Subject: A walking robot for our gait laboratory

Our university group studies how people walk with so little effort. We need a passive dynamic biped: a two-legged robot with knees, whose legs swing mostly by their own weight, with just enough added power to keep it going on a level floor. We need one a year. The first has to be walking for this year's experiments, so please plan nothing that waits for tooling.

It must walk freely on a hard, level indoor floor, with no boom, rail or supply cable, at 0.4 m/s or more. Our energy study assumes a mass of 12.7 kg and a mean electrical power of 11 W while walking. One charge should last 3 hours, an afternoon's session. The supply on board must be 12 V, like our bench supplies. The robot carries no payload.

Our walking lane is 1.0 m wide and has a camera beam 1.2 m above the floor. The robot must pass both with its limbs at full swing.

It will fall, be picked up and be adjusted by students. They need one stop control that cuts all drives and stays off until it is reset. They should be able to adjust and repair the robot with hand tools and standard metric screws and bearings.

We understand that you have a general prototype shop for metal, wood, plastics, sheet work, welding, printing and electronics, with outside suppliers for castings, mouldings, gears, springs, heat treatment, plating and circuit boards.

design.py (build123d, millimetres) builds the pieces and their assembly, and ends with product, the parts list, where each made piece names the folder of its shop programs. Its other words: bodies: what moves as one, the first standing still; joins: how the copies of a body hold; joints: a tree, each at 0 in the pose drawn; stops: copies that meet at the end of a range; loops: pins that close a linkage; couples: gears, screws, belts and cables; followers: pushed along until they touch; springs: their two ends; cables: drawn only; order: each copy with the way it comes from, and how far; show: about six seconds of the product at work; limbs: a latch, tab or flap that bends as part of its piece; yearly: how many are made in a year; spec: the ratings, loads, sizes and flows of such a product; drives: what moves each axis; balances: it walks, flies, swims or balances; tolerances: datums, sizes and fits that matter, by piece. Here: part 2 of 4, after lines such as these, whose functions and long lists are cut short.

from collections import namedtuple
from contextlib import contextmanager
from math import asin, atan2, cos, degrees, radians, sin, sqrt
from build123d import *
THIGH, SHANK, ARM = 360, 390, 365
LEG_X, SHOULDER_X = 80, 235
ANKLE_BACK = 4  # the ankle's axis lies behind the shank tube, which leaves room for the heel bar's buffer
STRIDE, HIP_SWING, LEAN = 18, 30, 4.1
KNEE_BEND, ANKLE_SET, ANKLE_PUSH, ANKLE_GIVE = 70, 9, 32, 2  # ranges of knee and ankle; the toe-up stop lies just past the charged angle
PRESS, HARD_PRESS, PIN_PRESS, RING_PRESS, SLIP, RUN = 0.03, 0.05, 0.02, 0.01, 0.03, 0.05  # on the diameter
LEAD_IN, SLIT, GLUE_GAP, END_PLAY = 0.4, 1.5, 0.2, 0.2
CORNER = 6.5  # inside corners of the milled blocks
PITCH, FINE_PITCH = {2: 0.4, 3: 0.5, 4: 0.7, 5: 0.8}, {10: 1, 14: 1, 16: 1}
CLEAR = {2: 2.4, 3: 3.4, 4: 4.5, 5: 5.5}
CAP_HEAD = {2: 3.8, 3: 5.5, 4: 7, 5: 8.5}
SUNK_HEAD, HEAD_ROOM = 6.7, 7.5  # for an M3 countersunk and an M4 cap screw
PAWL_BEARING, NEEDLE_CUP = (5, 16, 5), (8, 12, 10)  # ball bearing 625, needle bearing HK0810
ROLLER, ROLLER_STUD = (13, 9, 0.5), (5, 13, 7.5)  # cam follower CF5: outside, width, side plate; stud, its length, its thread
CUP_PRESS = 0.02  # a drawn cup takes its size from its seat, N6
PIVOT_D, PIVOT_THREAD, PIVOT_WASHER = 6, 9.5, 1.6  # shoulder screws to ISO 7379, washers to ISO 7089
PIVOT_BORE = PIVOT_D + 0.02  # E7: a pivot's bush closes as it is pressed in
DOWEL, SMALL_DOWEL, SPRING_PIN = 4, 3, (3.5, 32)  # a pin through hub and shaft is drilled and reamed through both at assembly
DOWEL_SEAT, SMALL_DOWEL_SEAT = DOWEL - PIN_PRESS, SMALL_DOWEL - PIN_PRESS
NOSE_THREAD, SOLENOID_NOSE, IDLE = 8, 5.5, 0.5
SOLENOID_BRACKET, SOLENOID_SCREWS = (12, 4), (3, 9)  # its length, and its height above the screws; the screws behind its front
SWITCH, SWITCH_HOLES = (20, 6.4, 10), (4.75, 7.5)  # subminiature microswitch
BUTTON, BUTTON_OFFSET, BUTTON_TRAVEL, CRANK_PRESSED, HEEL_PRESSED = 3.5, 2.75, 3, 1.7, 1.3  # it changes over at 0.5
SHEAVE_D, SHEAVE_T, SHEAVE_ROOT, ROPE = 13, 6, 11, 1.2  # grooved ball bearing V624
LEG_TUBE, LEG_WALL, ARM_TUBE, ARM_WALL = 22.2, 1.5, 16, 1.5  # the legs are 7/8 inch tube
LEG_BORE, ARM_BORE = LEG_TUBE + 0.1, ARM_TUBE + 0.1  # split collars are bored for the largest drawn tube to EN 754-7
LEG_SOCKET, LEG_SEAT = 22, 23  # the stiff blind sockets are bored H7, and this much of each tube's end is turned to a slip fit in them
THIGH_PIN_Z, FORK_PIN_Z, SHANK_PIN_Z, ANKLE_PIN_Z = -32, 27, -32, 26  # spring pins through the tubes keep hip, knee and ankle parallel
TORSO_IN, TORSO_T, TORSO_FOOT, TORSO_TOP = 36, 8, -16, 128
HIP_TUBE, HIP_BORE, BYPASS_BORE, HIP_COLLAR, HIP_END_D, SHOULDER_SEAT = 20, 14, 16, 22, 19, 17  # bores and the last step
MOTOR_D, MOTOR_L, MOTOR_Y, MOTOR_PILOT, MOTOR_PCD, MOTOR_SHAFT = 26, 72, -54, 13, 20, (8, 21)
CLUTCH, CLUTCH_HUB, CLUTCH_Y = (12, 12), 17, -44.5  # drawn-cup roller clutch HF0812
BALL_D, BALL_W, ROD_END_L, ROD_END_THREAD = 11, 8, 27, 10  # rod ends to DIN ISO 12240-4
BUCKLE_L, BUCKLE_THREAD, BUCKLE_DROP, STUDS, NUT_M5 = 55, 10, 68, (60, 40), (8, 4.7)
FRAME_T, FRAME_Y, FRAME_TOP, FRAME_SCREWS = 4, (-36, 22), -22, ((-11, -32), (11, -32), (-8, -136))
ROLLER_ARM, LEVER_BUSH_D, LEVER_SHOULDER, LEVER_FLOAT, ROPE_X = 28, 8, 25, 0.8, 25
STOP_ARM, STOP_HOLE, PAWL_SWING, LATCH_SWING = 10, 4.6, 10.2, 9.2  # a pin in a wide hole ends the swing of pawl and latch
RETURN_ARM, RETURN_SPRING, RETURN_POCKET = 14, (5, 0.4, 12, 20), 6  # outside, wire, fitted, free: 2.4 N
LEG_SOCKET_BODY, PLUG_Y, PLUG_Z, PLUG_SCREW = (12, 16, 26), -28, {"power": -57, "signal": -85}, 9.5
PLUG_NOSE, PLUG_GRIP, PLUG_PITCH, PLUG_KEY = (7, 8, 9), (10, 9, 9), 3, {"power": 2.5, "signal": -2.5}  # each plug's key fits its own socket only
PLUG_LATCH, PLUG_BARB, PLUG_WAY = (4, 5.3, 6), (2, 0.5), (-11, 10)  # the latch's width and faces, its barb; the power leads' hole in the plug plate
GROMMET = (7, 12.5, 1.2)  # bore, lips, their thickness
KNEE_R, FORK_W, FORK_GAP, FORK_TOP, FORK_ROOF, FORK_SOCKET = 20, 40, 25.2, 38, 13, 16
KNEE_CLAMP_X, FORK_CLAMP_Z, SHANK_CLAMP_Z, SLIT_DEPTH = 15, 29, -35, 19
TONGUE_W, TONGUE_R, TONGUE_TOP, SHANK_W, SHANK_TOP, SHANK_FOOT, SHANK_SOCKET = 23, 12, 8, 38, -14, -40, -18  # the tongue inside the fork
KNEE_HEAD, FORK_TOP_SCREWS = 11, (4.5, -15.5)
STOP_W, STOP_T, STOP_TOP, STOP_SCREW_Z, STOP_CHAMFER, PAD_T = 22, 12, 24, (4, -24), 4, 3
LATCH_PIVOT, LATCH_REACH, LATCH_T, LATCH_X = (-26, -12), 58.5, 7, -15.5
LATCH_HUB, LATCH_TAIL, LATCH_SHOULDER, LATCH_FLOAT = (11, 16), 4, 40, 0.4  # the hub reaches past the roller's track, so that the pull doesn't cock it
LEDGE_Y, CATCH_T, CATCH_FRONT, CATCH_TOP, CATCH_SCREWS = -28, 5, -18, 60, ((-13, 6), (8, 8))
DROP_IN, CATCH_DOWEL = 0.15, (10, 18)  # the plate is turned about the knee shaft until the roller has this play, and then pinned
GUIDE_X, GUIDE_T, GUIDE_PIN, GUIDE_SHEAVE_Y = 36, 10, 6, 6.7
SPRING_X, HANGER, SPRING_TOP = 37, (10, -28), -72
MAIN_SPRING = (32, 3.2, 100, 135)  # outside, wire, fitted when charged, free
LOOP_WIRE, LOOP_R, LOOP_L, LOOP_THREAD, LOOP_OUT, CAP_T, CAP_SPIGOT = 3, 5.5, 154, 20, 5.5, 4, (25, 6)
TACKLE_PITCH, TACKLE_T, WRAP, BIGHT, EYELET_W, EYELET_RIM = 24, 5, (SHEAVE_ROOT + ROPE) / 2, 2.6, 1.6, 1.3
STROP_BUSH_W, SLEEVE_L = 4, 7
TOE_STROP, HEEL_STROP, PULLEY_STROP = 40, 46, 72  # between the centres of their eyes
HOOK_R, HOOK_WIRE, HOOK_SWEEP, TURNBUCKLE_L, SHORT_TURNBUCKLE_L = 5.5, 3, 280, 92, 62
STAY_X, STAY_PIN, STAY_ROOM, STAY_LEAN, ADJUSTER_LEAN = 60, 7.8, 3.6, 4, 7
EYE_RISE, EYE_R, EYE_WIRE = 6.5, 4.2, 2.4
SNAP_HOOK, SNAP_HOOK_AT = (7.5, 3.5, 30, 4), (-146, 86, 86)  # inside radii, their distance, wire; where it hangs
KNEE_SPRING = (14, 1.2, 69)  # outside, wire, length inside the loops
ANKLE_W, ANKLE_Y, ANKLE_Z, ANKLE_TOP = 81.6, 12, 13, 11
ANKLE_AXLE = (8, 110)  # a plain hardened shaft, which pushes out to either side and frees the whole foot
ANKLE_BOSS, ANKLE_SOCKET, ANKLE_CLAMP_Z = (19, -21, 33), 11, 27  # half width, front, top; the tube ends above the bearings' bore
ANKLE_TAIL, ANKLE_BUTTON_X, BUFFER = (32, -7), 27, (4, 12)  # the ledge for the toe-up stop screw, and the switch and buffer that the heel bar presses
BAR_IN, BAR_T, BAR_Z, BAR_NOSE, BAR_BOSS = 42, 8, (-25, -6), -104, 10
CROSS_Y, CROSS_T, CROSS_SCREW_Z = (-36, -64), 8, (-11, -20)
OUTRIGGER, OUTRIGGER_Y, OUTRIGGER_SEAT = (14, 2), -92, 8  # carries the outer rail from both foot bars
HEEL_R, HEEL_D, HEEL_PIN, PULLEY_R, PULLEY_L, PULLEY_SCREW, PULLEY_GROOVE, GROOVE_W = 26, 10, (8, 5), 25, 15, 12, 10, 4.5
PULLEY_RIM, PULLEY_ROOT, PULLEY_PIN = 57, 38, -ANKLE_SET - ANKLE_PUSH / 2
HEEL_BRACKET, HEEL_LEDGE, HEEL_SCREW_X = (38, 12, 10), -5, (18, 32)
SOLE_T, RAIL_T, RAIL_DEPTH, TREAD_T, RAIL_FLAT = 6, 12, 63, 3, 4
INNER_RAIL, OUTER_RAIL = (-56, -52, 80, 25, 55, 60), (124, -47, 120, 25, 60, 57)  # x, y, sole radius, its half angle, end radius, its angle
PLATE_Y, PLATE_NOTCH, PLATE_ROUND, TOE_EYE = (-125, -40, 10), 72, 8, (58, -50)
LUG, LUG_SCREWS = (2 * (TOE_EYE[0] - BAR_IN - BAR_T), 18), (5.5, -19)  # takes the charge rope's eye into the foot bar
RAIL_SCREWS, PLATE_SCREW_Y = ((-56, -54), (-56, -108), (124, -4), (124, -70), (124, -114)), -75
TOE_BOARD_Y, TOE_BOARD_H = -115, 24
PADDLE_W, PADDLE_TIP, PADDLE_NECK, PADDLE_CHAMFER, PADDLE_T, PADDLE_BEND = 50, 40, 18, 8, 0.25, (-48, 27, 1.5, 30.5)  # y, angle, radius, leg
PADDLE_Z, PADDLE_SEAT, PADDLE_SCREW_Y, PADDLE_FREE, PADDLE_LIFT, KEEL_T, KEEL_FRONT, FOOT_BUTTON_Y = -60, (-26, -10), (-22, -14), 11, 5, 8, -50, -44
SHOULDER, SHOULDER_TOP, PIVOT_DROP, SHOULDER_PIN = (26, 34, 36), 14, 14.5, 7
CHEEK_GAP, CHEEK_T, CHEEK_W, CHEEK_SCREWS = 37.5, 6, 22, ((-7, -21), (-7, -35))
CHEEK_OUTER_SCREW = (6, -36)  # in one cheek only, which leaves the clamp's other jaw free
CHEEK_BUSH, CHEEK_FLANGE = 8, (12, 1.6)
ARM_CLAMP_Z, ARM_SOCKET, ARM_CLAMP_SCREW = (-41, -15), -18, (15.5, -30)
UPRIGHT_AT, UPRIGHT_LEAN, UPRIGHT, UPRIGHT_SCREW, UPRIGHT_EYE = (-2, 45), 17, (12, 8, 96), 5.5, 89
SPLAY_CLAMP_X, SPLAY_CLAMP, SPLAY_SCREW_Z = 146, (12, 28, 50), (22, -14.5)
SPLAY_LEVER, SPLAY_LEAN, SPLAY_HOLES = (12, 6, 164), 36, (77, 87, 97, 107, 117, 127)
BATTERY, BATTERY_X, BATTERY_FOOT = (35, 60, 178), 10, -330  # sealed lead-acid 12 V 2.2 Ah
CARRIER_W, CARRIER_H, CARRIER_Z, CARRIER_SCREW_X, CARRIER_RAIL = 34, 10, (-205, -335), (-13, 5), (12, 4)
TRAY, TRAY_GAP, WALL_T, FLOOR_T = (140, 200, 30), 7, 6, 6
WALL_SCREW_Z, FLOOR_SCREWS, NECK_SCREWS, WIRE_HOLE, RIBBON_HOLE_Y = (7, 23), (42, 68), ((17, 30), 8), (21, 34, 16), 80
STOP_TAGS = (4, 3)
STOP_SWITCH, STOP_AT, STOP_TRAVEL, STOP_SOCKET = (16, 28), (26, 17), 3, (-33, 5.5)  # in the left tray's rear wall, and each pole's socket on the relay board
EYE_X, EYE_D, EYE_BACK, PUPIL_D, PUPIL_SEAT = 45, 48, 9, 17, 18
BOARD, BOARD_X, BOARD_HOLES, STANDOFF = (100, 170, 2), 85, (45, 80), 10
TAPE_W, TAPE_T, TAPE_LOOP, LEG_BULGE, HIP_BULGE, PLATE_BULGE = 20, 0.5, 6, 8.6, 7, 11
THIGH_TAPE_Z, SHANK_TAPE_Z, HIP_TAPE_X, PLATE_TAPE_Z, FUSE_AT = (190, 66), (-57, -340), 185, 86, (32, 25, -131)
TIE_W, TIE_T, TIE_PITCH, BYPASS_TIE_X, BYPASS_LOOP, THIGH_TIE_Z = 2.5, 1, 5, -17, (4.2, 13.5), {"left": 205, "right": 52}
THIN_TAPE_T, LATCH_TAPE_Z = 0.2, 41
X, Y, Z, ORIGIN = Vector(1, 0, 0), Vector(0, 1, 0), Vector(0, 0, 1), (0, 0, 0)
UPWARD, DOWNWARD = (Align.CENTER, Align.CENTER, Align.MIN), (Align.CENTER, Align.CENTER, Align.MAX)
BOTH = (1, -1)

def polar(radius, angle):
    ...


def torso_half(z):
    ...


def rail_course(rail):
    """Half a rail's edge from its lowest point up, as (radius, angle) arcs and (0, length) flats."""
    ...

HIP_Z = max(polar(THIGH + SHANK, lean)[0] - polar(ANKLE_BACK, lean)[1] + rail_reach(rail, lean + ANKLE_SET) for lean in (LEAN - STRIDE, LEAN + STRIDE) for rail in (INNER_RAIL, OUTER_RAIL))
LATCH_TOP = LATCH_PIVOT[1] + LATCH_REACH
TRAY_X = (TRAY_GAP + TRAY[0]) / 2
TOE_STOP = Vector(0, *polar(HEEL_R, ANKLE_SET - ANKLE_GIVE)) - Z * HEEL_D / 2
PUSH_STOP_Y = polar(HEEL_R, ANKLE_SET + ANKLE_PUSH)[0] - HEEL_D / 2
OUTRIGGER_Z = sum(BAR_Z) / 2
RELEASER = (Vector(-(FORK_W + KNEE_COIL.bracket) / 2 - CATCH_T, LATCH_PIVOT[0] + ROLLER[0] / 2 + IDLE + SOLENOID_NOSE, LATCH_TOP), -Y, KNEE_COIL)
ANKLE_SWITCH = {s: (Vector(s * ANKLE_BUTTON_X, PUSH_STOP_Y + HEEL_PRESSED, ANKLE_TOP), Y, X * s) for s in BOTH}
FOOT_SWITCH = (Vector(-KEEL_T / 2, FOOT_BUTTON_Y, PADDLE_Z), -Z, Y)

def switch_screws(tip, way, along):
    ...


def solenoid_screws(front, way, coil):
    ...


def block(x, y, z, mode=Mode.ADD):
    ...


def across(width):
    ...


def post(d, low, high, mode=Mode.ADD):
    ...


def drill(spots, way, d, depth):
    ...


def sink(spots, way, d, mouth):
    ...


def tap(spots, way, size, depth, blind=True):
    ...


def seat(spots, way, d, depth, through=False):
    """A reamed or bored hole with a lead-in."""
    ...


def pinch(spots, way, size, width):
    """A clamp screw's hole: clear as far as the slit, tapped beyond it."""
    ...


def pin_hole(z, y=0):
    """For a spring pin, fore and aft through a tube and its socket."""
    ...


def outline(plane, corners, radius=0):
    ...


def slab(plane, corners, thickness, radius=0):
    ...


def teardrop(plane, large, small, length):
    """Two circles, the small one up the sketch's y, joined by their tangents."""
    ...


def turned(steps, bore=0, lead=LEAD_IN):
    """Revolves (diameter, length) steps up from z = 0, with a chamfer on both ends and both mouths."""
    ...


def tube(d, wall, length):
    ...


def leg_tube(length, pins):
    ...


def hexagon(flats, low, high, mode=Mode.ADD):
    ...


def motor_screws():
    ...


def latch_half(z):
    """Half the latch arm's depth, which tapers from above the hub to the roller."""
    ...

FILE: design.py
def make_latch_arm():
    """Its x points inboard; it serves either knee."""
    tail, top = -RETURN_ARM - 4, LATCH_REACH + 5
    half = [(LATCH_TAIL / 2, tail), (LATCH_TAIL / 2, -10), *[(latch_half(z), z) for z in (-6, LATCH_HUB[1], top)]]
    with BuildPart() as arm:
        slab(Plane.YZ, half + [(-y, z) for y, z in reversed(half)], LATCH_T)
        fillet([e for e in arm.edges().filter_by(Axis.X) if tail < e.center().Z < 0], 4)
        chamfer(arm.edges().filter_by(Axis.X).group_by(Axis.Z)[-1], 1)
        with BuildSketch(Plane.YZ):
            Circle(LATCH_HUB[0] / 2 - 0.1)
        extrude(amount=LATCH_HUB[1] - LATCH_T / 2)
        seat([X * (LATCH_HUB[1] - LATCH_T / 2)], X, LEVER_BUSH_D, LATCH_HUB[1], through=True)
        drill([(LATCH_T / 2, 0, STOP_ARM)], X, STOP_HOLE, LATCH_T)
        seat([(LATCH_T / 2, 0, LATCH_REACH)], X, ROLLER_STUD[0], LATCH_T)
    return arm.part


def make_latch_bush():
    """It is longer than the arm's hub, so that it alone sets the float under the screw's head."""
    flange = -LATCH_X - (LATCH_T + STOP_W + LATCH_FLOAT) / 2
    with BuildPart() as bush:
        turned([(LATCH_HUB[0], flange), (LEVER_BUSH_D + PRESS, LATCH_SHOULDER - STOP_W - LATCH_FLOAT - flange)], PIVOT_BORE, 0.3)
    return bush.part


def make_latch_plate():
    """The roller climbs the front edge as the knee straightens, and drops onto the ledge."""
    ledge = LATCH_TOP - ROLLER[0] / 2 - DROP_IN
    corners = [(LEDGE_Y, ledge), (LEDGE_Y, ledge - 8), (-KNEE_R, 16), (-KNEE_R, 0), (-12, -12), (10, -12), (16, 4), (16, CATCH_TOP), (CATCH_FRONT, CATCH_TOP), (CATCH_FRONT, ledge)]
    with BuildPart() as plate:
        slab(Plane.YZ, corners, CATCH_T)
        fillet([e for e in plate.edges().filter_by(Axis.X) if e.center().Y > LEDGE_Y + 1], 3)
        drill([(CATCH_T / 2, 0, 0)], X, KNEE_HEAD + 0.2, CATCH_T)
        drill([(CATCH_T / 2, y, z) for y, z in CATCH_SCREWS], X, CLEAR[5], CATCH_T)
        seat([(CATCH_T / 2, *CATCH_DOWEL)], X, SMALL_DOWEL_SEAT, CATCH_T, through=True)
        drill([(CATCH_T / 2, y, z) for y, z in solenoid_screws(*RELEASER)], X, CLEAR[3], CATCH_T)
    return plate.part


def make_rope_guide():
    with BuildPart() as guide:
        slab(Plane.YZ, [(-13, -9), (13, -9), (13, 9), (-13, 9)], GUIDE_T, 2)
        seat([(GUIDE_T / 2, 0, 0)], X, GUIDE_PIN, GUIDE_T, through=True)
        tap([(GUIDE_T / 2, s * GUIDE_SHEAVE_Y, 0) for s in BOTH], X, 4, GUIDE_T, blind=False)
        tap([(0, 0, 9)], Z, 3, 18, blind=False)
    return guide.part


# Shank and drawbar spring
def make_shank_tube():
    return leg_tube(SHANK + SHANK_SOCKET - ANKLE_SOCKET, (SHANK_SOCKET - SHANK_PIN_Z, SHANK + SHANK_SOCKET - ANKLE_PIN_Z))


def make_spring_post():
    groove = SPRING_X - SHANK_W / 2 - LOOP_WIRE / 2 - 0.05
    with BuildPart() as spool:
        turned([(16, 9), (11, groove - 9), (2 * LOOP_R - LOOP_WIRE, LOOP_WIRE + 0.1), (10, STAY_X - SPRING_X - (LOOP_WIRE + STAY_ROOM) / 2 - 0.05), (STAY_PIN, STAY_ROOM)], 5.1, 0.3)
    return spool.part


def make_draw_loop():
    with BuildPart() as loop:
        with BuildLine(Plane.XZ) as course:
            Line((-LOOP_R, -LOOP_L), (-LOOP_R, 0))
            ThreePointArc((-LOOP_R, 0), (0, LOOP_R), (LOOP_R, 0))
            Line((LOOP_R, 0), (LOOP_R, -LOOP_L))
        with BuildSketch(Plane((-LOOP_R, 0, -LOOP_L))):
            Circle(LOOP_WIRE / 2)
        sweep(path=course.line)
    return loop.part


def make_spring_cap():
    with BuildPart() as cap:
        turned([(MAIN_SPRING[0], CAP_T), CAP_SPIGOT])
        drill([(*polar(LOOP_R, 90 * k), 0) for k in range(4)], -Z, LOOP_WIRE + 0.2, CAP_T + CAP_SPIGOT[1])
    return cap.part


def make_main_spring():
    return tube(*MAIN_SPRING[:3])


def make_tackle_plate():
    with BuildPart() as plate:
        slab(Plane.YZ, [(-7, -7), (7, -7), (7, TACKLE_PITCH + 7), (-7, TACKLE_PITCH + 7)], TACKLE_T, 3)
        tap([(TACKLE_T / 2, 0, z) for z in (0, TACKLE_PITCH)], X, 4, TACKLE_T, blind=False)
    return plate.part


# Ankle and foot
def make_ankle_block():
    """At the end of the push the heel bar meets a buffer on the back of the boss. The switch lies low, so that the bar rides up over its button as the buffer gives."""
    half, front, top = ANKLE_BOSS
    back = PUSH_STOP_Y - BUFFER[0]
    with BuildPart() as ankle:
        block(across(ANKLE_W), (-ANKLE_Y, ANKLE_Y), (-ANKLE_Z, ANKLE_TOP))
        block((-half, half), (front, ANKLE_TAIL[0]), (-ANKLE_Z, ANKLE_TOP))
        fillet([e for e in ankle.edges().filter_by(Axis.Z) if abs(abs(e.center().X) - half) + abs(abs(e.center().Y) - ANKLE_Y) < 0.1], CORNER)
        block((-half, half), (front, back), (ANKLE_TOP, top))
        block(across(ANKLE_W), (ANKLE_Y, ANKLE_TAIL[0]), (ANKLE_TAIL[1], top), Mode.SUBTRACT)
        seat([(ANKLE_W / 2, 0, 0)], X, NEEDLE_CUP[1] - CUP_PRESS, ANKLE_W, through=True)
        seat([(0, -ANKLE_BACK, top)], Z, LEG_SOCKET, top - ANKLE_SOCKET)
        pin_hole(ANKLE_PIN_Z, -ANKLE_BACK)
        tap([spot for s in BOTH for spot in switch_screws(*ANKLE_SWITCH[s])], Z, 2, 4.4)
        tap([(0, TOE_STOP.Y, ANKLE_TAIL[1])], Z, 4, ANKLE_Z + ANKLE_TAIL[1], blind=False)
        pinch([(s * KNEE_CLAMP_X, front, ANKLE_CLAMP_Z) for s in BOTH], -Y, 4, -2 * (front + ANKLE_BACK))
        block((-half, half), (-ANKLE_BACK - SLIT / 2, SLIT / 2 - ANKLE_BACK), (top - SLIT_DEPTH, top), Mode.SUBTRACT)
    return ankle.part


def make_cup_spacer():
    # The ankle's needle cups are pressed up to it, so that their bore can be reamed right through
    with BuildPart() as spacer:
        turned([(NEEDLE_CUP[1] - 2 * RUN, ANKLE_W - 2 * NEEDLE_CUP[2])], ANKLE_AXLE[0] + 1)
    return spacer.part


def make_ankle_buffer():
    with BuildPart() as buffer:
        Box(2 * ANKLE_BOSS[0], *BUFFER, align=UPWARD)
    return buffer.part


def lug_screws():
    return [(TOE_EYE[1] + s * LUG_SCREWS[0], LUG_SCREWS[1]) for s in BOTH]


def make_foot_bar():
    low, top = BAR_Z
    corners = [(BAR_NOSE, low), (-14, low), (HEEL_R + 7, -6), (HEEL_R + 7, 6), (10, BAR_BOSS), (-10, BAR_BOSS), (-26, top), (BAR_NOSE, top)]
    face = lambda spots, s=1: [(s * BAR_T / 2, y, z) for y, z in spots]
    with BuildPart() as bar:
        slab(Plane.YZ, corners, BAR_T, 4)
        seat(face([(0, 0)]), X, ANKLE_AXLE[0], BAR_T, through=True)
        seat(face([(HEEL_R, 0)]), X, HEEL_PIN[0], BAR_T, through=True)
        drill(face([(y, z) for y in CROSS_Y for z in CROSS_SCREW_Z]), X, CLEAR[3], BAR_T)
        for s in BOTH:
            sink(face([(CROSS_Y[1], z) for z in CROSS_SCREW_Z], s), X * s, CLEAR[3], SUNK_HEAD)
        tap(face([(s * PULLEY_SCREW, 0) for s in BOTH]), X, 4, BAR_T, blind=False)
        tap(face(lug_screws()), X, 3, BAR_T, blind=False)
        drill(face([(OUTRIGGER_Y, OUTRIGGER_Z)]), X, OUTRIGGER[0] + GLUE_GAP, BAR_T)
        tap([(0, 0, BAR_BOSS)], Z, 4, BAR_BOSS, blind=False)
        tap([(0, PLATE_SCREW_Y, top)], Z, 3, 9)
    return bar.part


def make_cross_bar():
    middle = sum(BAR_Z) / 2
    with BuildPart() as bar:
        block((-BAR_IN, BAR_IN), across(CROSS_T), BAR_Z)
        with BuildSketch(Plane.XZ):
            with Locations(*[(s * 17, middle) for s in BOTH]):
                SlotOverall(26, 8)
        extrude(amount=CROSS_T / 2, both=True, mode=Mode.SUBTRACT)
        for s in BOTH:
            tap([(s * BAR_IN, 0, z) for z in CROSS_SCREW_Z], X * s, 3, 11 - 2 * PITCH[3] + 1)
        tap([(0, CROSS_T / 2, z) for z in CROSS_SCREW_Z], Y, 3, CROSS_T, blind=False)
    return bar.part


def make_outrigger():
    return tube(*OUTRIGGER, BAR_IN + BAR_T + OUTER_RAIL[0] - RAIL_T / 2 + OUTRIGGER_SEAT - 0.5)


def make_toe_lug():
    with BuildPart() as lug:
        block(across(LUG[0]), (TOE_EYE[1] - LUG[1] / 2, TOE_EYE[1] + LUG[1] / 2), BAR_Z)
        drill([(LUG[0] / 2, y, z) for y, z in lug_screws()], X, CLEAR[3], LUG[0])
        tap([(0, TOE_EYE[1], BAR_Z[1])], Z, 4, 11)
    return lug.part


def make_heel_bar():
    """Its ends are spigots through both foot bars, which take the buffer's blow and the strop's pull in shear."""
    end = (HEEL_PIN[0] - SLIP, HEEL_PIN[1] + BAR_T)
    with BuildPart() as bar:
        turned([end, (HEEL_D, 2 * (BAR_IN - HEEL_PIN[1])), end])
        tap([ORIGIN], -Z, 4, 9.5)
        tap([(0, 0, 2 * (BAR_IN + BAR_T))], Z, 4, 9.5)
    return bar.part


def make_ankle_pulley():
    with BuildPart() as pulley:
        turned([(34, PULLEY_GROOVE - GROOVE_W / 2 - 2.5), (PULLEY_RIM, 2.5), (PULLEY_ROOT, GROOVE_W), (PULLEY_RIM, PULLEY_L - PULLEY_GROOVE - GROOVE_W / 2)], ANKLE_AXLE[0])
        seat([(*polar(PULLEY_R, -PULLEY_PIN), PULLEY_L)], Z, DOWEL_SEAT, PULLEY_L)
        drill([(s * PULLEY_SCREW, 0, 0) for s in BOTH], -Z, CLEAR[4], PULLEY_L)
    return pulley.part


def make_heel_bracket():
    reach, width, height = HEEL_BRACKET
    with BuildPart() as bracket:
        block((0, BAR_T), (PULLEY_SCREW - 6, HEEL_R + width / 2), (HEEL_LEDGE - height, 6))
        block((0, reach), (HEEL_R - width / 2, HEEL_R + width / 2), (HEEL_LEDGE - height, HEEL_LEDGE))
        drill([(BAR_T, y, 0) for y in (PULLEY_SCREW, HEEL_R)], X, CLEAR[4], BAR_T)
        tap([(x, HEEL_R, HEEL_LEDGE) for x in HEEL_SCREW_X], Z, 4, height, blind=False)
    return bracket.part


def rail_edge(rail, out):
    """Draws a rail's curved edge, offset outward, and gives its two ends."""
    ends = []
    for s in BOTH:
        at, heading = Vector(0, -RAIL_DEPTH - out), 0
        for radius, size in rail_course(rail):
            way = Vector(s * cos(radians(heading)), sin(radians(heading)))
            if radius:
                at = JernArc(at, way, radius + out, s * size) @ 1
                heading += size
            else:
                at = Line(at, at + way * size) @ 1
        ends.append(at)
    return ends


def rail_board(rail, screws=(), inboard=None):
    with BuildPart() as board:
        with BuildSketch(Plane.YZ):
            with BuildLine():
                Line(*rail_edge(rail, 0))
            make_face()
        extrude(amount=RAIL_T / 2, both=True)
        drill([(0, y - rail[1], 0) for x, y in RAIL_SCREWS if x == rail[0]], Z, 2.1, 11)
        if screws:
            drill([(RAIL_T / 2, y - rail[1], z + SOLE_T) for y, z in screws], X, CLEAR[3], RAIL_T)
        if inboard:
            drill([Vector(0, OUTRIGGER_Y - rail[1], OUTRIGGER_Z + SOLE_T) + inboard * RAIL_T / 2], inboard, OUTRIGGER[0] + GLUE_GAP, OUTRIGGER_SEAT)
    return board.part


def tread(rail):
    with BuildPart() as strip:
        with BuildSketch(Plane.YZ):
            with BuildLine():
                for inner, outer in zip(rail_edge(rail, 0), rail_edge(rail, TREAD_T)):
                    Line(inner, outer)
            make_face()
        extrude(amount=RAIL_T / 2, both=True)
    return strip.part


def make_inner_rail():
    return rail_board(INNER_RAIL, [(CROSS_Y[0], z) for z in CROSS_SCREW_Z])


def make_left_outer_rail():
    return rail_board(OUTER_RAIL, inboard=-X)


def make_right_outer_rail():
    return rail_board(OUTER_RAIL, inboard=X)


def make_inner_tread():
    return tread(INNER_RAIL)


def make_outer_tread():
    return tread(OUTER_RAIL)


def plate_screws():
    return [(s * (BAR_IN + BAR_T / 2), PLATE_SCREW_Y) for s in BOTH]


def foot_plate(side):
    toe, back, wing = PLATE_Y
    inner, outer = INNER_RAIL[0] - RAIL_T / 2, OUTER_RAIL[0] + RAIL_T / 2
    corners = [(inner, toe), (outer, toe), (outer, wing), (outer - RAIL_T, wing), (PLATE_NOTCH, back), (inner, back)]
    with BuildPart() as plate:
        slab(Plane.XY.offset(-SOLE_T / 2), corners, SOLE_T)
        fillet([e for e in plate.edges().filter_by(Axis.Z) if PLATE_NOTCH - 0.1 < e.center().X < outer - 0.1], PLATE_ROUND)
        drill([(x, y, 0) for x, y in (*RAIL_SCREWS, *plate_screws())], Z, CLEAR[3], SOLE_T)
        sink([(x, y, 0) for x, y in (*RAIL_SCREWS, *plate_screws())], Z, CLEAR[3], SUNK_HEAD)
        drill([(*TOE_EYE, 0)], Z, CLEAR[4], SOLE_T)
        if side < 0:
            mirror(about=Plane.YZ, mode=Mode.REPLACE)
    return plate.part


def make_left_foot_plate():
    return foot_plate(1)


def make_right_foot_plate():
    return foot_plate(-1)


def make_toe_board():
    with BuildPart() as board:
        Box(OUTER_RAIL[0] - INNER_RAIL[0] - RAIL_T, SOLE_T, TOE_BOARD_H, align=DOWNWARD)
    return board.part


def make_switch_keel():
    # Hangs from the rear cross bar, and holds the contact paddle and its switch just above the floor
    back, (edge, end) = CROSS_Y[0] - CROSS_T / 2, PADDLE_SEAT
    corners = [(back, BAR_Z[1]), (KEEL_FRONT, BAR_Z[1]), (KEEL_FRONT, PADDLE_Z + 3), (edge - 2, PADDLE_Z + 2), (edge, PADDLE_Z), (end, PADDLE_Z), (end, PADDLE_Z + 10), (back, BAR_Z[0] - 3)]
    with BuildPart() as keel:
        slab(Plane.YZ, corners, KEEL_T)
        drill([(0, KEEL_FRONT, z) for z in CROSS_SCREW_Z], -Y, CLEAR[3], back - KEEL_FRONT)
        tap([(0, y, PADDLE_Z) for y in PADDLE_SCREW_Y], -Z, 3, 7)
        tap(switch_screws(*FOOT_SWITCH), -X, 2, KEEL_T, blind=False)
    return keel.part


def make_contact_paddle():
    bend_y, angle, radius = PADDLE_BEND[:3]
    centre = Vector(bend_y, -radius - PADDLE_T)
    way = Vector(polar(1, 180 + angle))
    outer, inner = (centre + Vector(polar(r, 90 + angle)) for r in (radius + PADDLE_T, radius))
    with BuildPart() as paddle:
        with BuildSketch(Plane.YZ):
            with BuildLine():
                Polyline((bend_y, 0), (PADDLE_SEAT[1], 0), (PADDLE_SEAT[1], -PADDLE_T), (bend_y, -PADDLE_T))
                RadiusArc((bend_y, -PADDLE_T), inner, -radius)
                Line(inner, outer)
                RadiusArc(outer, (bend_y, 0), radius + PADDLE_T)
            make_face()
        extrude(amount=PADDLE_NECK / 2, both=True)
        slope = Plane((0, outer.X, outer.Y), x_dir=X, z_dir=X.cross(Vector(0, way.X, way.Y)))
        extrude(outline(slope, paddle_blade() + [(-x, y) for x, y in reversed(paddle_blade())]), PADDLE_T, dir=slope.z_dir)
        drill([(0, y, 0) for y in PADDLE_SCREW_Y], Z, CLEAR[3], PADDLE_T)
    return paddle.part


def paddle_blade():
    """One side of the blade, from the bend to the tip."""
    leg = PADDLE_BEND[3]
    return [(PADDLE_NECK / 2, 0), (PADDLE_NECK / 2, 4), (PADDLE_W / 2, leg - PADDLE_CHAMFER), (PADDLE_TIP / 2, leg)]


# Shoulder and arm
def make_shoulder_block():
    width, depth, height = SHOULDER
    with BuildPart() as shoulder:
        block(across(width), across(depth), (SHOULDER_TOP - height, SHOULDER_TOP))
        seat([(width / 2, 0, 0)], X, SHOULDER_SEAT, width, through=True)
        tap([(0, depth / 2, -PIVOT_DROP)], Y, 5, depth, blind=False)
        seat([(SHOULDER_PIN, 0, SHOULDER_TOP)], Z, DOWEL_SEAT, height)
    return shoulder.part


def upright_screws():
    along = Vector(polar(UPRIGHT_SCREW, 90 - UPRIGHT_LEAN))
    return [(UPRIGHT_AT[0] + s * along.X, UPRIGHT_AT[1] + s * along.Y) for s in BOTH]

def make_shoulder_cheek():
    half = CHEEK_W / 2
    with BuildPart() as cheek:
        slab(Plane.XZ, [(-half - 1, ARM_CLAMP_Z[0]), (half, ARM_CLAMP_Z[0]), (half, 46), (4, 57), (-half + 3, 57), (-half - 1, 46)], CHEEK_T, 2)
        seat([(0, CHEEK_T / 2, 0)], Y, CHEEK_BUSH, CHEEK_T, through=True)
        drill([(x, CHEEK_T / 2, z) for x, z in (*CHEEK_SCREWS, CHEEK_OUTER_SCREW, *upright_screws())], Y, CLEAR[3], CHEEK_T)
    return cheek.part


def make_cheek_bush():
    with BuildPart() as bush:
        turned([CHEEK_FLANGE, (CHEEK_BUSH + PRESS, CHEEK_T - 0.1)], PIVOT_BORE, 0.3)
    return bush.part


def make_arm_clamp():
    x, z = ARM_CLAMP_SCREW
    with BuildPart() as clamp:
        block((-CHEEK_W / 2 - 1, x + 5.5), across(CHEEK_GAP), ARM_CLAMP_Z)
        seat([(0, 0, ARM_CLAMP_Z[0])], -Z, ARM_BORE, ARM_SOCKET - ARM_CLAMP_Z[0])
        for s in BOTH:
            tap([(u, s * CHEEK_GAP / 2, v) for u, v in CHEEK_SCREWS], Y * s, 3, 7)
        tap([(CHEEK_OUTER_SCREW[0], CHEEK_GAP / 2, CHEEK_OUTER_SCREW[1])], Y, 3, 7)
        pinch([(x, -CHEEK_GAP / 2, z)], -Y, 4, CHEEK_GAP)
        block((1, x + 5.5), across(SLIT), ARM_CLAMP_Z, Mode.SUBTRACT)
    return clamp.part


def make_upright():
    width, thick, height = UPRIGHT
    with BuildPart() as upright:
        Box(width, CHEEK_GAP, 20)
        Box(width, thick, height, align=UPWARD)
        fillet([e for e in upright.edges().filter_by(Axis.X) if abs(abs(e.center().Y) - thick / 2) + abs(e.center().Z - 10) < 0.1], 5)
        for s in BOTH:
            tap([(0, s * CHEEK_GAP / 2, t * UPRIGHT_SCREW) for t in BOTH], Y * s, 3, 7)
        tap([(0, thick / 2, UPRIGHT_EYE)], Y, 4, thick, blind=False)
    return upright.part


def make_splay_clamp():
    width, depth, height = SPLAY_CLAMP
    low = SPLAY_SCREW_Z[0] + 8 - height
    with BuildPart() as clamp:
        block(across(width), across(depth), (low, low + height))
        seat([(width / 2, 0, 0)], X, HIP_END_D, width, through=True)
        tap([(0, -depth / 2, SPLAY_SCREW_Z[0])], -Y, 5, depth, blind=False)
        pinch([(0, -depth / 2, SPLAY_SCREW_Z[1])], -Y, 4, depth)
        block(across(width), across(SLIT), (low, 0), Mode.SUBTRACT)
    return clamp.part


def make_splay_lever():
    width, thick, length = SPLAY_LEVER
    with BuildPart() as lever:
        block(across(width), across(thick), (0, length))
        Cylinder(width / 2, thick, rotation=(90, 0, 0))
        drill([(0, thick / 2, 0)], Y, CLEAR[5], thick)
        tap([(0, thick / 2, z) for z in SPLAY_HOLES], Y, 4, thick, blind=False)
    return lever.part


def make_arm_tube():
    return tube(ARM_TUBE, ARM_WALL, ARM + ARM_SOCKET)


def carrier(reach):
    with BuildPart() as clamp:
        block((CARRIER_SCREW_X[0] - 5, reach), across(CARRIER_W), across(CARRIER_H))
        seat([(0, 0, CARRIER_H / 2)], Z, ARM_BORE, CARRIER_H, through=True)
        drill([(CARRIER_SCREW_X[0], CARRIER_W / 2, 0)], Y, CLEAR[3], CARRIER_W / 2)
        tap([(CARRIER_SCREW_X[0], 0, 0)], Y, 3, 9.5)
        tap([(CARRIER_SCREW_X[1], -CARRIER_W / 2, 0)], -Y, 3, 7)
        block((CARRIER_SCREW_X[0] - 5, 0), across(SLIT), across(CARRIER_H), Mode.SUBTRACT)
    return clamp.part


def make_battery_clamp():
    return carrier(BATTERY_X)


def make_battery_ledge():
    return carrier(BATTERY_X + 20)


def make_battery_rail():
    with BuildPart() as rail:
        block((BATTERY_X - CARRIER_RAIL[0], BATTERY_X), (-CARRIER_RAIL[1], 0), (CARRIER_Z[1] - CARRIER_H / 2, CARRIER_Z[0] + CARRIER_H / 2))
        drill([(CARRIER_SCREW_X[1], 0, z) for z in CARRIER_Z], Y, CLEAR[3], CARRIER_RAIL[1])
    return rail.part


# Head
def floor_screws():
    x, y = (TRAY[0] - WALL_T) / 2, (TRAY[1] - WALL_T) / 2
    return [spot for s in BOTH for t in BOTH for spot in ((s * x, t * FLOOR_SCREWS[1]), (s * FLOOR_SCREWS[0], t * y))]


def board_screws():
    return [(s * BOARD_HOLES[0], t * BOARD_HOLES[1]) for s in BOTH for t in BOTH]


def make_tray_floor():
    with BuildPart() as floor:
        Box(TRAY[0], TRAY[1], FLOOR_T, align=UPWARD)
        drill([(x, y, 0) for x, y in floor_screws()], -Z, CLEAR[3], FLOOR_T)
        drill([(x + BOARD_X - TRAY_X, y, 0) for x, y in board_screws()], -Z, CLEAR[3], FLOOR_T)
        drill([(x - TRAY_X, s * NECK_SCREWS[1], 0) for x in NECK_SCREWS[0] for s in BOTH], -Z, CLEAR[4], FLOOR_T)
        drill([(WIRE_HOLE[0] - TRAY_X, s * y, 0) for s in BOTH for y in (WIRE_HOLE[1], RIBBON_HOLE_Y)], -Z, WIRE_HOLE[2], FLOOR_T)
    return floor.part


def make_tray_side():
    with BuildPart() as wall:
        Box(WALL_T, TRAY[1], TRAY[2], align=UPWARD)
        drill([(WALL_T / 2, s * (TRAY[1] - WALL_T) / 2, z) for s in BOTH for z in WALL_SCREW_Z], X, CLEAR[3], WALL_T)
        tap([(0, s * FLOOR_SCREWS[1], 0) for s in BOTH], -Z, 3, 7)
    return wall.part


def tray_end(x, z, thread):
    half = TRAY[0] / 2 - WALL_T
    with BuildPart() as wall:
        Box(2 * half, WALL_T, TRAY[2], align=UPWARD)
        for s in BOTH:
            tap([(s * half, 0, height) for height in WALL_SCREW_Z], X * s, 3, 7)
        tap([(s * FLOOR_SCREWS[0], 0, 0) for s in BOTH], -Z, 3, 7)
        tap([(x - TRAY_X, WALL_T / 2, z)], Y, thread, WALL_T, blind=False)
    return wall.part


def make_tray_end():
    return tray_end(EYE_X, (TRAY[2] - FLOOR_T) / 2 + 1, 4)


def make_switch_wall():
    return tray_end(*STOP_AT, STOP_SWITCH[0])


def make_eye():
    with BuildPart() as eye:
        Sphere(EYE_D / 2)
        post(2 * EYE_D, -EYE_D, -EYE_BACK, Mode.SUBTRACT)
        post(PUPIL_D + 0.3, PUPIL_SEAT, EYE_D, Mode.SUBTRACT)
        post(9, 10 - EYE_BACK, EYE_D, Mode.SUBTRACT)  # room for the screw
        post(CLEAR[4], -EYE_D, 0.5 + 10 - EYE_BACK, Mode.SUBTRACT)
    return eye.part


def make_pupil():
    """The plug that closes the eye's screw hole."""
    with BuildPart() as pupil:
        Sphere(EYE_D / 2 + 0.3)
        post(PUPIL_D, PUPIL_SEAT, EYE_D, Mode.INTERSECT)
    return pupil.part


def circuit_board():
    with BuildPart() as board:
        Box(*BOARD, align=UPWARD)
        drill([(x, y, 0) for x, y in board_screws()], -Z, 3.2, BOARD[2])
    return board.part


def make_controller_board():
    return circuit_board()


def make_relay_board():
    return circuit_board()


# Bought parts
def make_cap_screw(size, length):
    with BuildPart() as screw:
        turned([(size, length), (CAP_HEAD[size], size)], lead=0.1 * size)
        hexagon(0.8 * size, length + 0.45 * size, length + size, Mode.SUBTRACT)
        add(screw.part.moved(Pos(0, 0, -length)), mode=Mode.REPLACE)
    return screw.part


def make_button_screw(size, length):
    head, height = 0.95 * size, 0.55 * size
    corners = [(0, -length), (0.4 * size, -length), (size / 2, 0.1 * size - length), (size / 2, 0), (head, 0), (head, 0.15 * height), (0.8 * head, 0.6 * height), (0.42 * head, height), (0, height)]
    with BuildPart() as screw:
        revolve(outline(Plane.XZ, corners), Axis.Z)
        hexagon(0.62 * size, 0.3 * height, height, Mode.SUBTRACT)
    return screw.part


def sunk_screw(head, length, point):
    corners = [(0, -length), (1.5 - point / 2.6, -length), (1.5, point - length), (1.5, 1.5 - head / 2), (head / 2, 0), (0, 0)]
    with BuildPart() as screw:
        revolve(outline(Plane.XZ, corners), Axis.Z)
        hexagon(2, -1.3, 0, Mode.SUBTRACT)
    return screw.part


def make_countersunk_screw(length):
    return sunk_screw(SUNK_HEAD, length, 0.3)


def make_wood_screw():
    return sunk_screw(6, 16, 3.6)


def make_set_screw():
    with BuildPart() as screw:
        post(4, -6, 0)
        hexagon(2, -2.3, 0, Mode.SUBTRACT)
    return screw.part


def make_pivot_screw(length, threaded=PIVOT_THREAD):
    """A shoulder screw, from the shoulder's end."""
    with BuildPart() as screw:
        post(5, -threaded, 0)
        turned([(PIVOT_D - 0.04, length), (10, 4.5)], lead=0.2)
        hexagon(3, length + 2, length + 4.5, Mode.SUBTRACT)
    return screw.part


def make_dowel(d, length):
    with BuildPart() as dowel:
        turned([(d, length)], lead=d / 10)
    return dowel.part


def make_spring_pin():
    d, length = SPRING_PIN
    with BuildPart() as pin:
        turned([(d + HARD_PRESS, length)], lead=0.5)
        post(d - 1.5, 0, length, Mode.SUBTRACT)
        block((0, d), across(0.4), (0, length), Mode.SUBTRACT)
    return pin.part


def make_stud(length):
    with BuildPart() as stud:
        post(5, -length, 0)
    return stud.part


def make_nut(size, flats, height):
    with BuildPart() as nut:
        hexagon(flats, 0, height)
        post(size, 0, height, Mode.SUBTRACT)
    return nut.part


def make_lock_nut(size, flats, height, overall):
    with BuildPart() as nut:
        hexagon(flats, 0, height)
        post(0.9 * flats, 0, overall)
        post(size, 0, overall, Mode.SUBTRACT)
    return nut.part


def make_washer(bore, outside, thickness):
    return tube(outside, (outside - bore) / 2, thickness)


def make_inner_ring(bearing):
    return tube(bearing[0] + 0.32 * (bearing[1] - bearing[0]), 0.16 * (bearing[1] - bearing[0]), bearing[2])


def make_outer_ring(bearing):
    bore, outside, width = bearing[:3]
    with BuildPart() as ring:
        post(outside, 0, width)
        if bearing[3:]:
            post(bearing[3], width - bearing[4], width)
        post(bore + 0.36 * (outside - bore), 0, width, Mode.SUBTRACT)
        post(bore + 0.7 * (outside - bore), 0, 0.3, Mode.SUBTRACT)
        post(bore + 0.7 * (outside - bore), width - 0.3, width, Mode.SUBTRACT)
    return ring.part


def make_needle_bearing():
    bore, outside, width = NEEDLE_CUP
    with BuildPart() as cup:
        turned([(outside, width)], bore + CUP_PRESS)
    return cup.part


def make_latch_roller():
    with BuildPart() as ring:
        turned([(ROLLER[0], ROLLER[1] - 0.1)], 8.05, 0.2)
    return ring.part


def make_roller_stud():
    """From the face that it is drawn against."""
    width, plate = ROLLER[1:]
    with BuildPart() as stud:
        post(ROLLER_STUD[0], -ROLLER_STUD[1], 0)
        turned([(10, plate), (8, width), (10, plate)], lead=0)
        hexagon(3, width - 2, width + 2 * plate, Mode.SUBTRACT)
    return stud.part


def make_sheave():
    rim, root, bore, middle = SHEAVE_D / 2, SHEAVE_ROOT / 2, 2, SHEAVE_T / 2
    side = [(bore, 0), (rim, 0), (rim, middle - 1.5), (root, middle - ROPE / 2)]
    with BuildPart() as sheave:
        revolve(outline(Plane.XZ, side + [(r, SHEAVE_T - z) for r, z in reversed(side)]), Axis.Z)
    return sheave.part


def make_gearmotor():
    with BuildPart() as motor:
        post(MOTOR_D, -32, 0)
        post(MOTOR_D - 1, 2 - MOTOR_L, -32)
        fillet(motor.edges().sort_by(Axis.Z)[0], 2)
        post(9, -MOTOR_L, -32)
        post(MOTOR_PILOT - 0.03, 0, 2)
        for s in BOTH:
            block((s * 8 - 1.5, s * 8 + 1.5), across(0.6), (-MOTOR_L - 2, -32))
        post(MOTOR_SHAFT[0] + 0.1, -10, 2, Mode.SUBTRACT)
        drill([(x, y, 0) for x, y in motor_screws()], Z, 3, 6)
    return motor.part


def make_gearmotor_shaft():
    with BuildPart() as shaft:
        post(MOTOR_SHAFT[0], -10, MOTOR_SHAFT[1])
    return shaft.part


def make_clutch_cup():
    return tube(CLUTCH[0], 0.6, CLUTCH[1])


def make_clutch_rollers():
    return tube(CLUTCH[0] - 1.3, (CLUTCH[0] - 1.3 - MOTOR_SHAFT[0]) / 2, CLUTCH[1])


def make_solenoid(coil):
    """From the front of its bracket."""
    shoulder = -SOLENOID_BRACKET[0]
    with BuildPart() as case:
        post(coil.d, shoulder - coil.length, shoulder)
        post(coil.thread, shoulder, shoulder + NOSE_THREAD)
        post(coil.core + 0.1, shoulder - coil.length, shoulder - coil.length / 3, Mode.SUBTRACT)
        post(2.6, shoulder - coil.length, 0, Mode.SUBTRACT)
    return case.part


def make_solenoid_plunger(coil):
    tail = -SOLENOID_BRACKET[0] - coil.length - coil.stroke
    with BuildPart() as plunger:
        post(2.5, tail, SOLENOID_NOSE)
        post(coil.pad, SOLENOID_NOSE - 2, SOLENOID_NOSE)
        post(coil.core, tail, tail + 2 * coil.length / 3 - 0.2)
        post(coil.core + 2, tail - 1.5, tail)
    return plunger.part


def make_microswitch():
    with BuildPart() as switch:
        with Locations(X * BUTTON_OFFSET):
            Box(*SWITCH, align=DOWNWARD)
            with Locations(*[(x, 0, -SWITCH[2]) for x in (-8, 0, 8)]):
                Box(0.6, 2.8, 3, align=DOWNWARD)
        block(across(2.1), across(3.1), (-2 - BUTTON_TRAVEL, 0), Mode.SUBTRACT)
        drill(switch_screws(Vector(0, SWITCH[1] / 2, BUTTON), Z, X), Y, CLEAR[2], SWITCH[1])
    return switch.part


def make_microswitch_button():
    with BuildPart() as button:
        Box(2, 3, BUTTON + 2, align=DOWNWARD)
        fillet(button.edges().filter_by(Axis.Y).group_by(Axis.Z)[-1], 0.9)
    return button.part


def make_stop_switch():
    """From the panel's face."""
    d, depth = STOP_SWITCH
    with BuildPart() as switch:
        post(20, 0, 3)
        post(d, -12, 0)
        post(d - 1.5, 5 - depth, -12)
        with Locations(*[(s * STOP_TAGS[0], t * STOP_TAGS[1], -depth) for s in BOTH for t in BOTH]):
            Box(0.8, 2.8, 5, align=UPWARD)
        post(9.1, -4 - STOP_TRAVEL, 3, Mode.SUBTRACT)
    return switch.part


def make_stop_button():
    with BuildPart() as button:
        post(24, 3 + STOP_TRAVEL, 10 + STOP_TRAVEL)
        fillet(button.edges().sort_by(Axis.Z)[-1], 4)
        post(9, -4, 3 + STOP_TRAVEL)
    return button.part


def make_snap_hook():
    wide, narrow, length, wire = SNAP_HOOK
    with BuildPart() as hook:
        with BuildSketch(Plane.XZ):
            add(teardrop(Plane.XY, wide + wire, narrow + wire, length))
            add(teardrop(Plane.XY, wide, narrow, length), mode=Mode.SUBTRACT)
        extrude(amount=wire / 2, both=True)
        fillet(hook.edges().filter_by(Axis.Y, reverse=True), 0.45 * wire)
    return hook.part


def plug_nose(use, play, mode):
    """The keyed nose of a leg plug, or with play its room in the socket. The socket's mouth lies at y = 0."""
    width, length, height = PLUG_NOSE
    block(across(width + play), (0, length + play), across(height + play), mode)
    block((0, width / 2 + 1 + play / 2), (0, length + play), [PLUG_KEY[use] + z for z in across(1.5 + play)], mode)


def make_grommet():
    bore, lips, lip = GROMMET
    with BuildPart() as grommet:
        turned([(lips, lip), (PLUG_WAY[1], FRAME_T), (lips, lip)], bore)
    return grommet.part


def make_leg_socket(use):
    """Its two screws pass above and below the contacts."""
    (width, depth, height), (latch, _, top), (barb, rise) = LEG_SOCKET_BODY, PLUG_LATCH, PLUG_BARB
    with BuildPart() as socket:
        block(across(width), (0, depth), across(height))
        plug_nose(use, 0.1, Mode.SUBTRACT)
        block(across(latch + 0.2), (0, PLUG_NOSE[1] + 0.1), (0, top + 0.05), Mode.SUBTRACT)
        block(across(latch + 0.2), (barb - 0.05, 2 * barb + 0.2), (0, top + rise + 0.1), Mode.SUBTRACT)
        drill([(width / 2, depth / 2, s * PLUG_SCREW) for s in BOTH], X, CLEAR[3], width)
    return socket.part


def make_leg_plug(use):
    """A thumb presses its latch down, and it pulls out forward."""
    (width, depth, height), (latch, low, top), (barb, rise), tip = PLUG_GRIP, PLUG_LATCH, PLUG_BARB, PLUG_NOSE[1]
    with BuildPart() as plug:
        block(across(width), (-depth, 0), across(height))
        plug_nose(use, 0, Mode.ADD)
        slab(Plane.YZ, [(tip, 0), (tip, top), (2 * barb, top), (barb, top + rise), (barb, top), (2 - depth, top), (2 - depth, low), (tip - 1, low), (tip - 1, 0)], latch)
    return plug.part


def make_rod_end():
    """DIN ISO 12240-4 K, M5: the eye lies across x, the shank points down."""
    with BuildPart() as end:
        Cylinder(9, 6, rotation=(0, 90, 0))
        block(across(6), across(8), (-12, 0))
        post(9, -ROD_END_L, -11)
        hexagon(9.5, -ROD_END_L, 4 - ROD_END_L)
        Sphere(BALL_D / 2 + 0.03, mode=Mode.SUBTRACT)
        post(5, -ROD_END_L, ROD_END_THREAD + 1 - ROD_END_L, Mode.SUBTRACT)
    return end.part


def make_rod_end_ball():
    with BuildPart() as ball:
        Sphere(BALL_D / 2)
        post(2 * BALL_D, -BALL_W / 2, BALL_W / 2, Mode.INTERSECT)
        post(5, -BALL_W, BALL_W, Mode.SUBTRACT)
    return ball.part


def make_turnbuckle_body():
    """Its lower thread is left-handed, so that a turn changes the pull rod's length by two pitches."""
    with BuildPart() as body:
        slab(Plane.XZ, [(-8, 6), (-5, 0), (5, 0), (8, 6), (8, BUCKLE_L - 6), (5, BUCKLE_L), (-5, BUCKLE_L), (-8, BUCKLE_L - 6)], 9)
        block(across(8), across(9), (BUCKLE_THREAD, BUCKLE_L - BUCKLE_THREAD), Mode.SUBTRACT)
        post(5, 0, BUCKLE_L, Mode.SUBTRACT)
    return body.part


def wire_ring(z, radius, wire, sweep=360, normal=X):
    """An eye; with less than a full sweep it is a hook, open below on one side."""
    with Locations(Plane((0, 0, z), x_dir=-Z, z_dir=normal) * Rot(0, 0, -10 if sweep < 360 else 90)):
        Torus(radius, wire / 2, major_angle=sweep, align=None)


def strop(length, loop, pin, width, play):
    """Wire rope with a crimped loop above and an eyelet for a pin below."""
    eyelet = pin / 2 + EYELET_RIM
    with BuildPart() as rope:
        post(ROPE + 0.1, 0, length - loop + 0.3)
        wire_ring(length, loop, ROPE)
        Cylinder(eyelet, width, rotation=(0, 90, 0))
        drill([X * width / 2], X, pin + play, width)
        for z in (eyelet + 1.5, length - loop - 7):
            post(2.6, z, z + 5.5)
    return rope.part


def make_toe_strop():
    return strop(TOE_STROP, BIGHT, EYE_WIRE, EYELET_W, 0.2)


def make_heel_strop():
    return strop(HEEL_STROP, WRAP, HEEL_PIN[0], STROP_BUSH_W, 0.1)


def make_pulley_strop():
    return strop(PULLEY_STROP, WRAP, DOWEL, STROP_BUSH_W, 0.1)


def make_crimp_sleeve():
    with BuildPart() as sleeve:
        with BuildSketch():
            SlotOverall(2 * ROPE + 1.6, ROPE + 1.6, rotation=90)
            SlotOverall(2 * ROPE, ROPE, rotation=90, mode=Mode.SUBTRACT)
        extrude(amount=SLEEVE_L)
    return sleeve.part


def turnbuckle(length, width, hook):
    """Eye below and hook above; it is measured between the places where the ropes bear."""
    inside = HOOK_R - HOOK_WIRE / 2
    with BuildPart() as buckle:
        block(across(6), across(width), (0.2 * length, 0.68 * length))
        block(across(6), across(width / 2), (0.27 * length, 0.61 * length), Mode.SUBTRACT)
        post(HOOK_WIRE + 0.4, inside + HOOK_R - 0.5, 0.37 * length)
        post(HOOK_WIRE + 0.4, 0.5 * length, length - inside - HOOK_R + 0.5)
        wire_ring(inside, HOOK_R, HOOK_WIRE)
        wire_ring(length - inside, HOOK_R, HOOK_WIRE, HOOK_SWEEP, hook)
    return buckle.part


def make_turnbuckle():
    return turnbuckle(TURNBUCKLE_L, 11, X)


def make_short_turnbuckle():
    return turnbuckle(SHORT_TURNBUCKLE_L, 8, Y)


def make_eye_screw(length):
    with BuildPart() as screw:
        post(4, -length, 0)
        post(8, 0, 2)
        wire_ring(EYE_RISE, EYE_R, EYE_WIRE)
    return screw.part


def make_knee_spring():
    outside, wire, length = KNEE_SPRING
    radius, loop = (outside - wire) / 2, 4
    with BuildPart() as spring:
        with BuildSketch(Plane.XZ):
            with Locations(*[(radius, z) for z in range(12, length - 10, 3)]):
                RegularPolygon(wire / 2, 6)
        revolve(axis=Axis.Z)
        for z, end in ((12, loop - wire / 2), (length - 12, length - loop + wire / 2)):
            block(across(wire), (-radius, radius), (z - wire / 2 + 0.2, z + wire / 2 - 0.2))
            post(wire * 0.8, *sorted((z, end + (loop if z > end else -loop))))
            wire_ring(end, loop, wire)
        block(across(wire / 2), (radius - wire / 4, radius + wire / 4), (12, length - 12))
    return spring.part


def make_battery():
    width, depth, height = BATTERY
    with BuildPart() as battery:
        block((0, width), across(depth), (0, height))
        fillet(battery.edges().filter_by(Axis.Y), 2)
        for x, z in (((0, 0.4), (0, height)), ((width - 0.4, width), (0, height)), ((0, width), (height - 0.4, height))):
            block(x, (depth / 2 - 7, depth / 2 - 6), z, Mode.SUBTRACT)
        for z in (4, height - 14):
            block((3, 12), (depth / 2, depth / 2 + 2), (z, z + 10))
            block((5, 9.8), (depth / 2 + 2, depth / 2 + 2.8), (z - 2, z + 12))
    return battery.part


def binding(width, thickness, tail=0, hang=0):
    outer, side = BATTERY_X + BATTERY[0], BATTERY[1] / 2
    corners = [(outer, -side), (outer, side), (BATTERY_X, side), (-ARM_TUBE / 2, 4), (-ARM_TUBE / 2, -4), (BATTERY_X - CARRIER_RAIL[0], -CARRIER_W / 2 - CARRIER_RAIL[1]), (BATTERY_X, -side)]
    with BuildPart() as band:
        with BuildSketch():
            add(outline(Plane.XY, corners))
            offset(amount=thickness)
            add(outline(Plane.XY, corners), mode=Mode.SUBTRACT)
        extrude(amount=width / 2, both=True)
        if tail:
            block((-ARM_TUBE / 2 - tail, -ARM_TUBE / 2 - thickness / 2), across(thickness), across(width))
        if hang:
            block((-ARM_TUBE / 2 - 2 * thickness, -ARM_TUBE / 2 - thickness / 2), across(width), (-hang / 2, hang))
    return band.part


def make_left_strap():
    return binding(20, 1.5, tail=38, hang=18)


def make_right_strap():
    return binding(20, 1.5, hang=50)


def make_rubber_band():
    return binding(6, 1.2)


def make_fuse_holder():
    with BuildPart() as holder:
        Box(22, 10, 13)
        block(across(18), across(5), (6.5, 10.5))
    return holder.part


def tape(d, bulge):
    with BuildPart() as turns:
        extrude(teardrop(Plane.XY, d / 2 + TAPE_T, TAPE_LOOP + TAPE_T, bulge), TAPE_W / 2, both=True)
        extrude(teardrop(Plane.XY, (d + RUN) / 2, TAPE_LOOP, bulge), TAPE_W / 2, both=True, mode=Mode.SUBTRACT)
    return turns.part


def make_leg_tape():
    return tape(LEG_TUBE, LEG_BULGE)


def make_hip_tape():
    return tape(HIP_END_D - SLIP, HIP_BULGE)


def cable_tie(d, loop, bulge):
    with BuildPart() as tie:
        extrude(teardrop(Plane.XY, d / 2 + TIE_T, loop + TIE_T, bulge), TIE_W / 2, both=True)
        block(across(4.5), (bulge + loop, bulge + loop + 4), across(4))
        extrude(teardrop(Plane.XY, (d + RUN) / 2, loop, bulge), TIE_W, both=True, mode=Mode.SUBTRACT)
    return tie.part


def make_leg_tie():
    return cable_tie(LEG_TUBE, TAPE_LOOP, LEG_BULGE)


def make_hip_tie():
    return cable_tie(HIP_END_D - SLIP + 2 * TAPE_T, TAPE_LOOP + TAPE_T, HIP_BULGE)


def make_bypass_tie():
    return cable_tie(HIP_TUBE - RUN, *BYPASS_LOOP)


def make_plate_tape():
    half = torso_half(PLATE_TAPE_Z - TAPE_W / 2)
    with BuildPart() as turns:
        for out, mode in ((TAPE_T, Mode.ADD), (0, Mode.SUBTRACT)):
            side = [(-out, half + out), (TORSO_T + out, half + out), (TORSO_T + PLATE_BULGE + out, half + out - 3)]
            extrude(outline(Plane.XY, side + [(x, -y) for x, y in reversed(side)]), TAPE_W / 2, both=True, mode=mode)
    return turns.part


def make_latch_tape():
    section = lambda out: Rectangle(LATCH_T + 2 * out, 2 * (latch_half(LATCH_TAPE_Z - TAPE_W / 2) + out), mode=Mode.ADD if out else Mode.SUBTRACT)
    with BuildPart() as turns:
        with BuildSketch():
            section(THIN_TAPE_T)
            section(0)
        extrude(amount=TAPE_W / 2, both=True)
    return turns.part


def make_standoff():
    return make_nut(3, 5.5, STANDOFF)


# Where each copy goes, in the order of assembly
places, bodies, joins, steps = {}, {"torso": []}, [], [[]]


class Link:
    """A frame on one body. With side = -1 its x is mirrored, so that +x is outboard on both sides."""

    def __init__(self, body, frame, side=1):
        self.body, self.frame, self.side = body, frame, side

    def local(self, v):
        x, y, z = v
        return Vector(self.side * x, y, z)

    def point(self, v):
        return [round(c, 3) for c in (self.frame * Pos(self.local(v))).position]

    def way(self, v):
        return [round(c, 6) for c in (Rot(*self.frame.orientation) * Pos(self.local(v).normalized())).position]

    def child(self, body=None, at=ORIGIN, turn=ORIGIN):
        return Link(body or self.body, self.frame * Pos(self.local(at)) * Rot(turn[0], self.side * turn[1], self.side * turn[2]), self.side)

    def put(self, piece, at=ORIGIN, way=None, axis=None, x_dir=None, travel=70, along=False, **held):
        """Sets a copy with its z along axis. It comes from way: a direction, how it is formed in place, or the wire it is threaded on."""
        own = Plane(self.local(at), x_dir=x_dir and self.local(x_dir), z_dir=self.local(axis)).location if axis else Pos(self.local(at))
        places.setdefault(piece, []).append(self.frame * own)
        copy = f"{piece}-{len(places[piece])}"
        bodies.setdefault(self.body, []).append(copy)
        joins.extend([copy, other, kind] for kind, others in held.items() for other in ([others] if isinstance(others, str) else others))
        if along:
            steps[-1][-1]["put"].append(copy)
        elif isinstance(way, str):
            steps[-1].append({"put": [copy], "along" if way in held.values() else "in_place": way})
        else:
            steps[-1].append({"put": [copy], "from": self.way(way or axis or Z), "travel": travel})
        return copy

    def screws(self, size, spots, way, kind="Cap screw"):
        return [self.put(f"{kind} {size}", spot, axis=way, travel=int(size.split("x")[1]) + 6, along=k > 0) for k, spot in enumerate(spots)]

    def bearing(self, name, bearing, face, way, housing, inner_body):
        """A flanged bearing whose flange seats on face. Gives its inner ring."""
        at = Vector(face) - way * (bearing[2] - bearing[4])
        self.put(f"{name} outer ring", at, axis=way, travel=15, press=housing)
        return self.child(inner_body).put(f"{name} inner ring", at, axis=way, along=True)

    def solenoid(self, name, place, mount, heads):
        """Screwed into its bracket, and that to a plate which lies toward mount, and whose far face is at x = heads. Gives its plunger."""
        front, way, coil = place
        moving = self.child(f"{name} plunger", front)
        with self.aside(name, -mount):
            self.put(f"{coil.name} bracket", front, axis=way, x_dir=Z)
            case = self.put(coil.name, front, -way, way, Z, 25)
            plunger = moving.put(f"{coil.name} plunger", axis=way, x_dir=Z, along=True)
        self.screws("M3x12", [(heads, y, z) for y, z in solenoid_screws(*place)], mount)
        joint(name, "slide", self, moving, way, range=[0, coil.stroke])
        drives.append({"joint": name, "by": [case, plunger], "rated": coil.newtons, "peak": coil.newtons, "speed": 300, "brake": False})
        return plunger

    def pin(self, z, block, pipe, y=0):
        self.put("Spring pin", (0, y - SPRING_PIN[1] / 2, z), axis=Y, travel=45, press=[block, pipe])

    def switch(self, name, place, flat, pressed=0):
        """A microswitch screwed down along flat. Gives its button."""
        tip, way, along = place
        middle = tip + flat * SWITCH[1] / 2
        button = self.child(f"{name} button", middle - way * pressed)
        self.put("Microswitch", middle - way * BUTTON, flat, way, along, 25)
        copy = button.put("Microswitch button", axis=way, x_dir=along, along=True)
        self.screws("M2x10", [hole + flat * SWITCH[1] for hole in switch_screws(*place)], flat)
        joint(name, "slide", self, button, -way, range=[-pressed, round(BUTTON_TRAVEL - pressed, 2)])
        return copy

    @contextmanager
    def aside(self, name, way=None, travel=70, path=()):
        """What is put inside is built aside, and then comes in as one: from way, or back along a path of moves."""
        name = f"{self.body} {name}"
        steps.append([])
        yield
        built = steps.pop()
        way_in = {"path": [[round(c * move.length, 3) for c in self.way(move)] for move in path]} if path else {"from": self.way(way), "travel": travel}
        steps[-1] += [{"group": name, "steps": built}, {"put": ["@" + name], **way_in}]


def join(kind, copy, *others):
    joins.extend([copy, other, kind] for other in others)


joints, limbs, loops, couples, followers, stops, springs, drives = [], [], [], [], [], [], [], []


def joint(name, kind, parent, child, axis, at=ORIGIN, **words):
    joints.append({"name": name, "type": kind, "on": parent.body, "moves": child.body, "at": child.point(at), "axis": [c * child.side for c in child.way(axis)] if kind == "hinge" else child.way(axis), **words})


def spring(copy, first, start, second, end):
    springs.append({"copy": copy, "from": [first.body, first.point(start)], "to": [second.body, second.point(end)]})


SIDES = {"left": 1, "right": -1}
OTHER = {"left": "right", "right": "left"}
torso = Link("torso", Pos(0, 0, HIP_Z) * Rot(LEAN, 0, 0))
crankshaft = {name: torso.child(f"{name} thigh", turn=(-s * STRIDE, 0, 90 - 90 * s)) for name, s in SIDES.items()}
thighs = {name: shaft.child(at=(LEG_X, 0, 0)) for name, shaft in crankshaft.items()}
knees = {name: Link(f"{name} thigh", torso.frame * Rot(-s * STRIDE, 0, 0) * Pos(s * LEG_X, 0, -THIGH), s) for name, s in SIDES.items()}
shanks = {name: knee.child(f"{name} shank") for name, knee in knees.items()}
feet = {name: shank.child(f"{name} foot", (0, ANKLE_BACK, -SHANK), (ANKLE_SET, 0, 0)) for name, shank in shanks.items()}
shoulders = {name: crankshaft[OTHER[name]].child(turn=(0, 0, 180)) for name in SIDES}
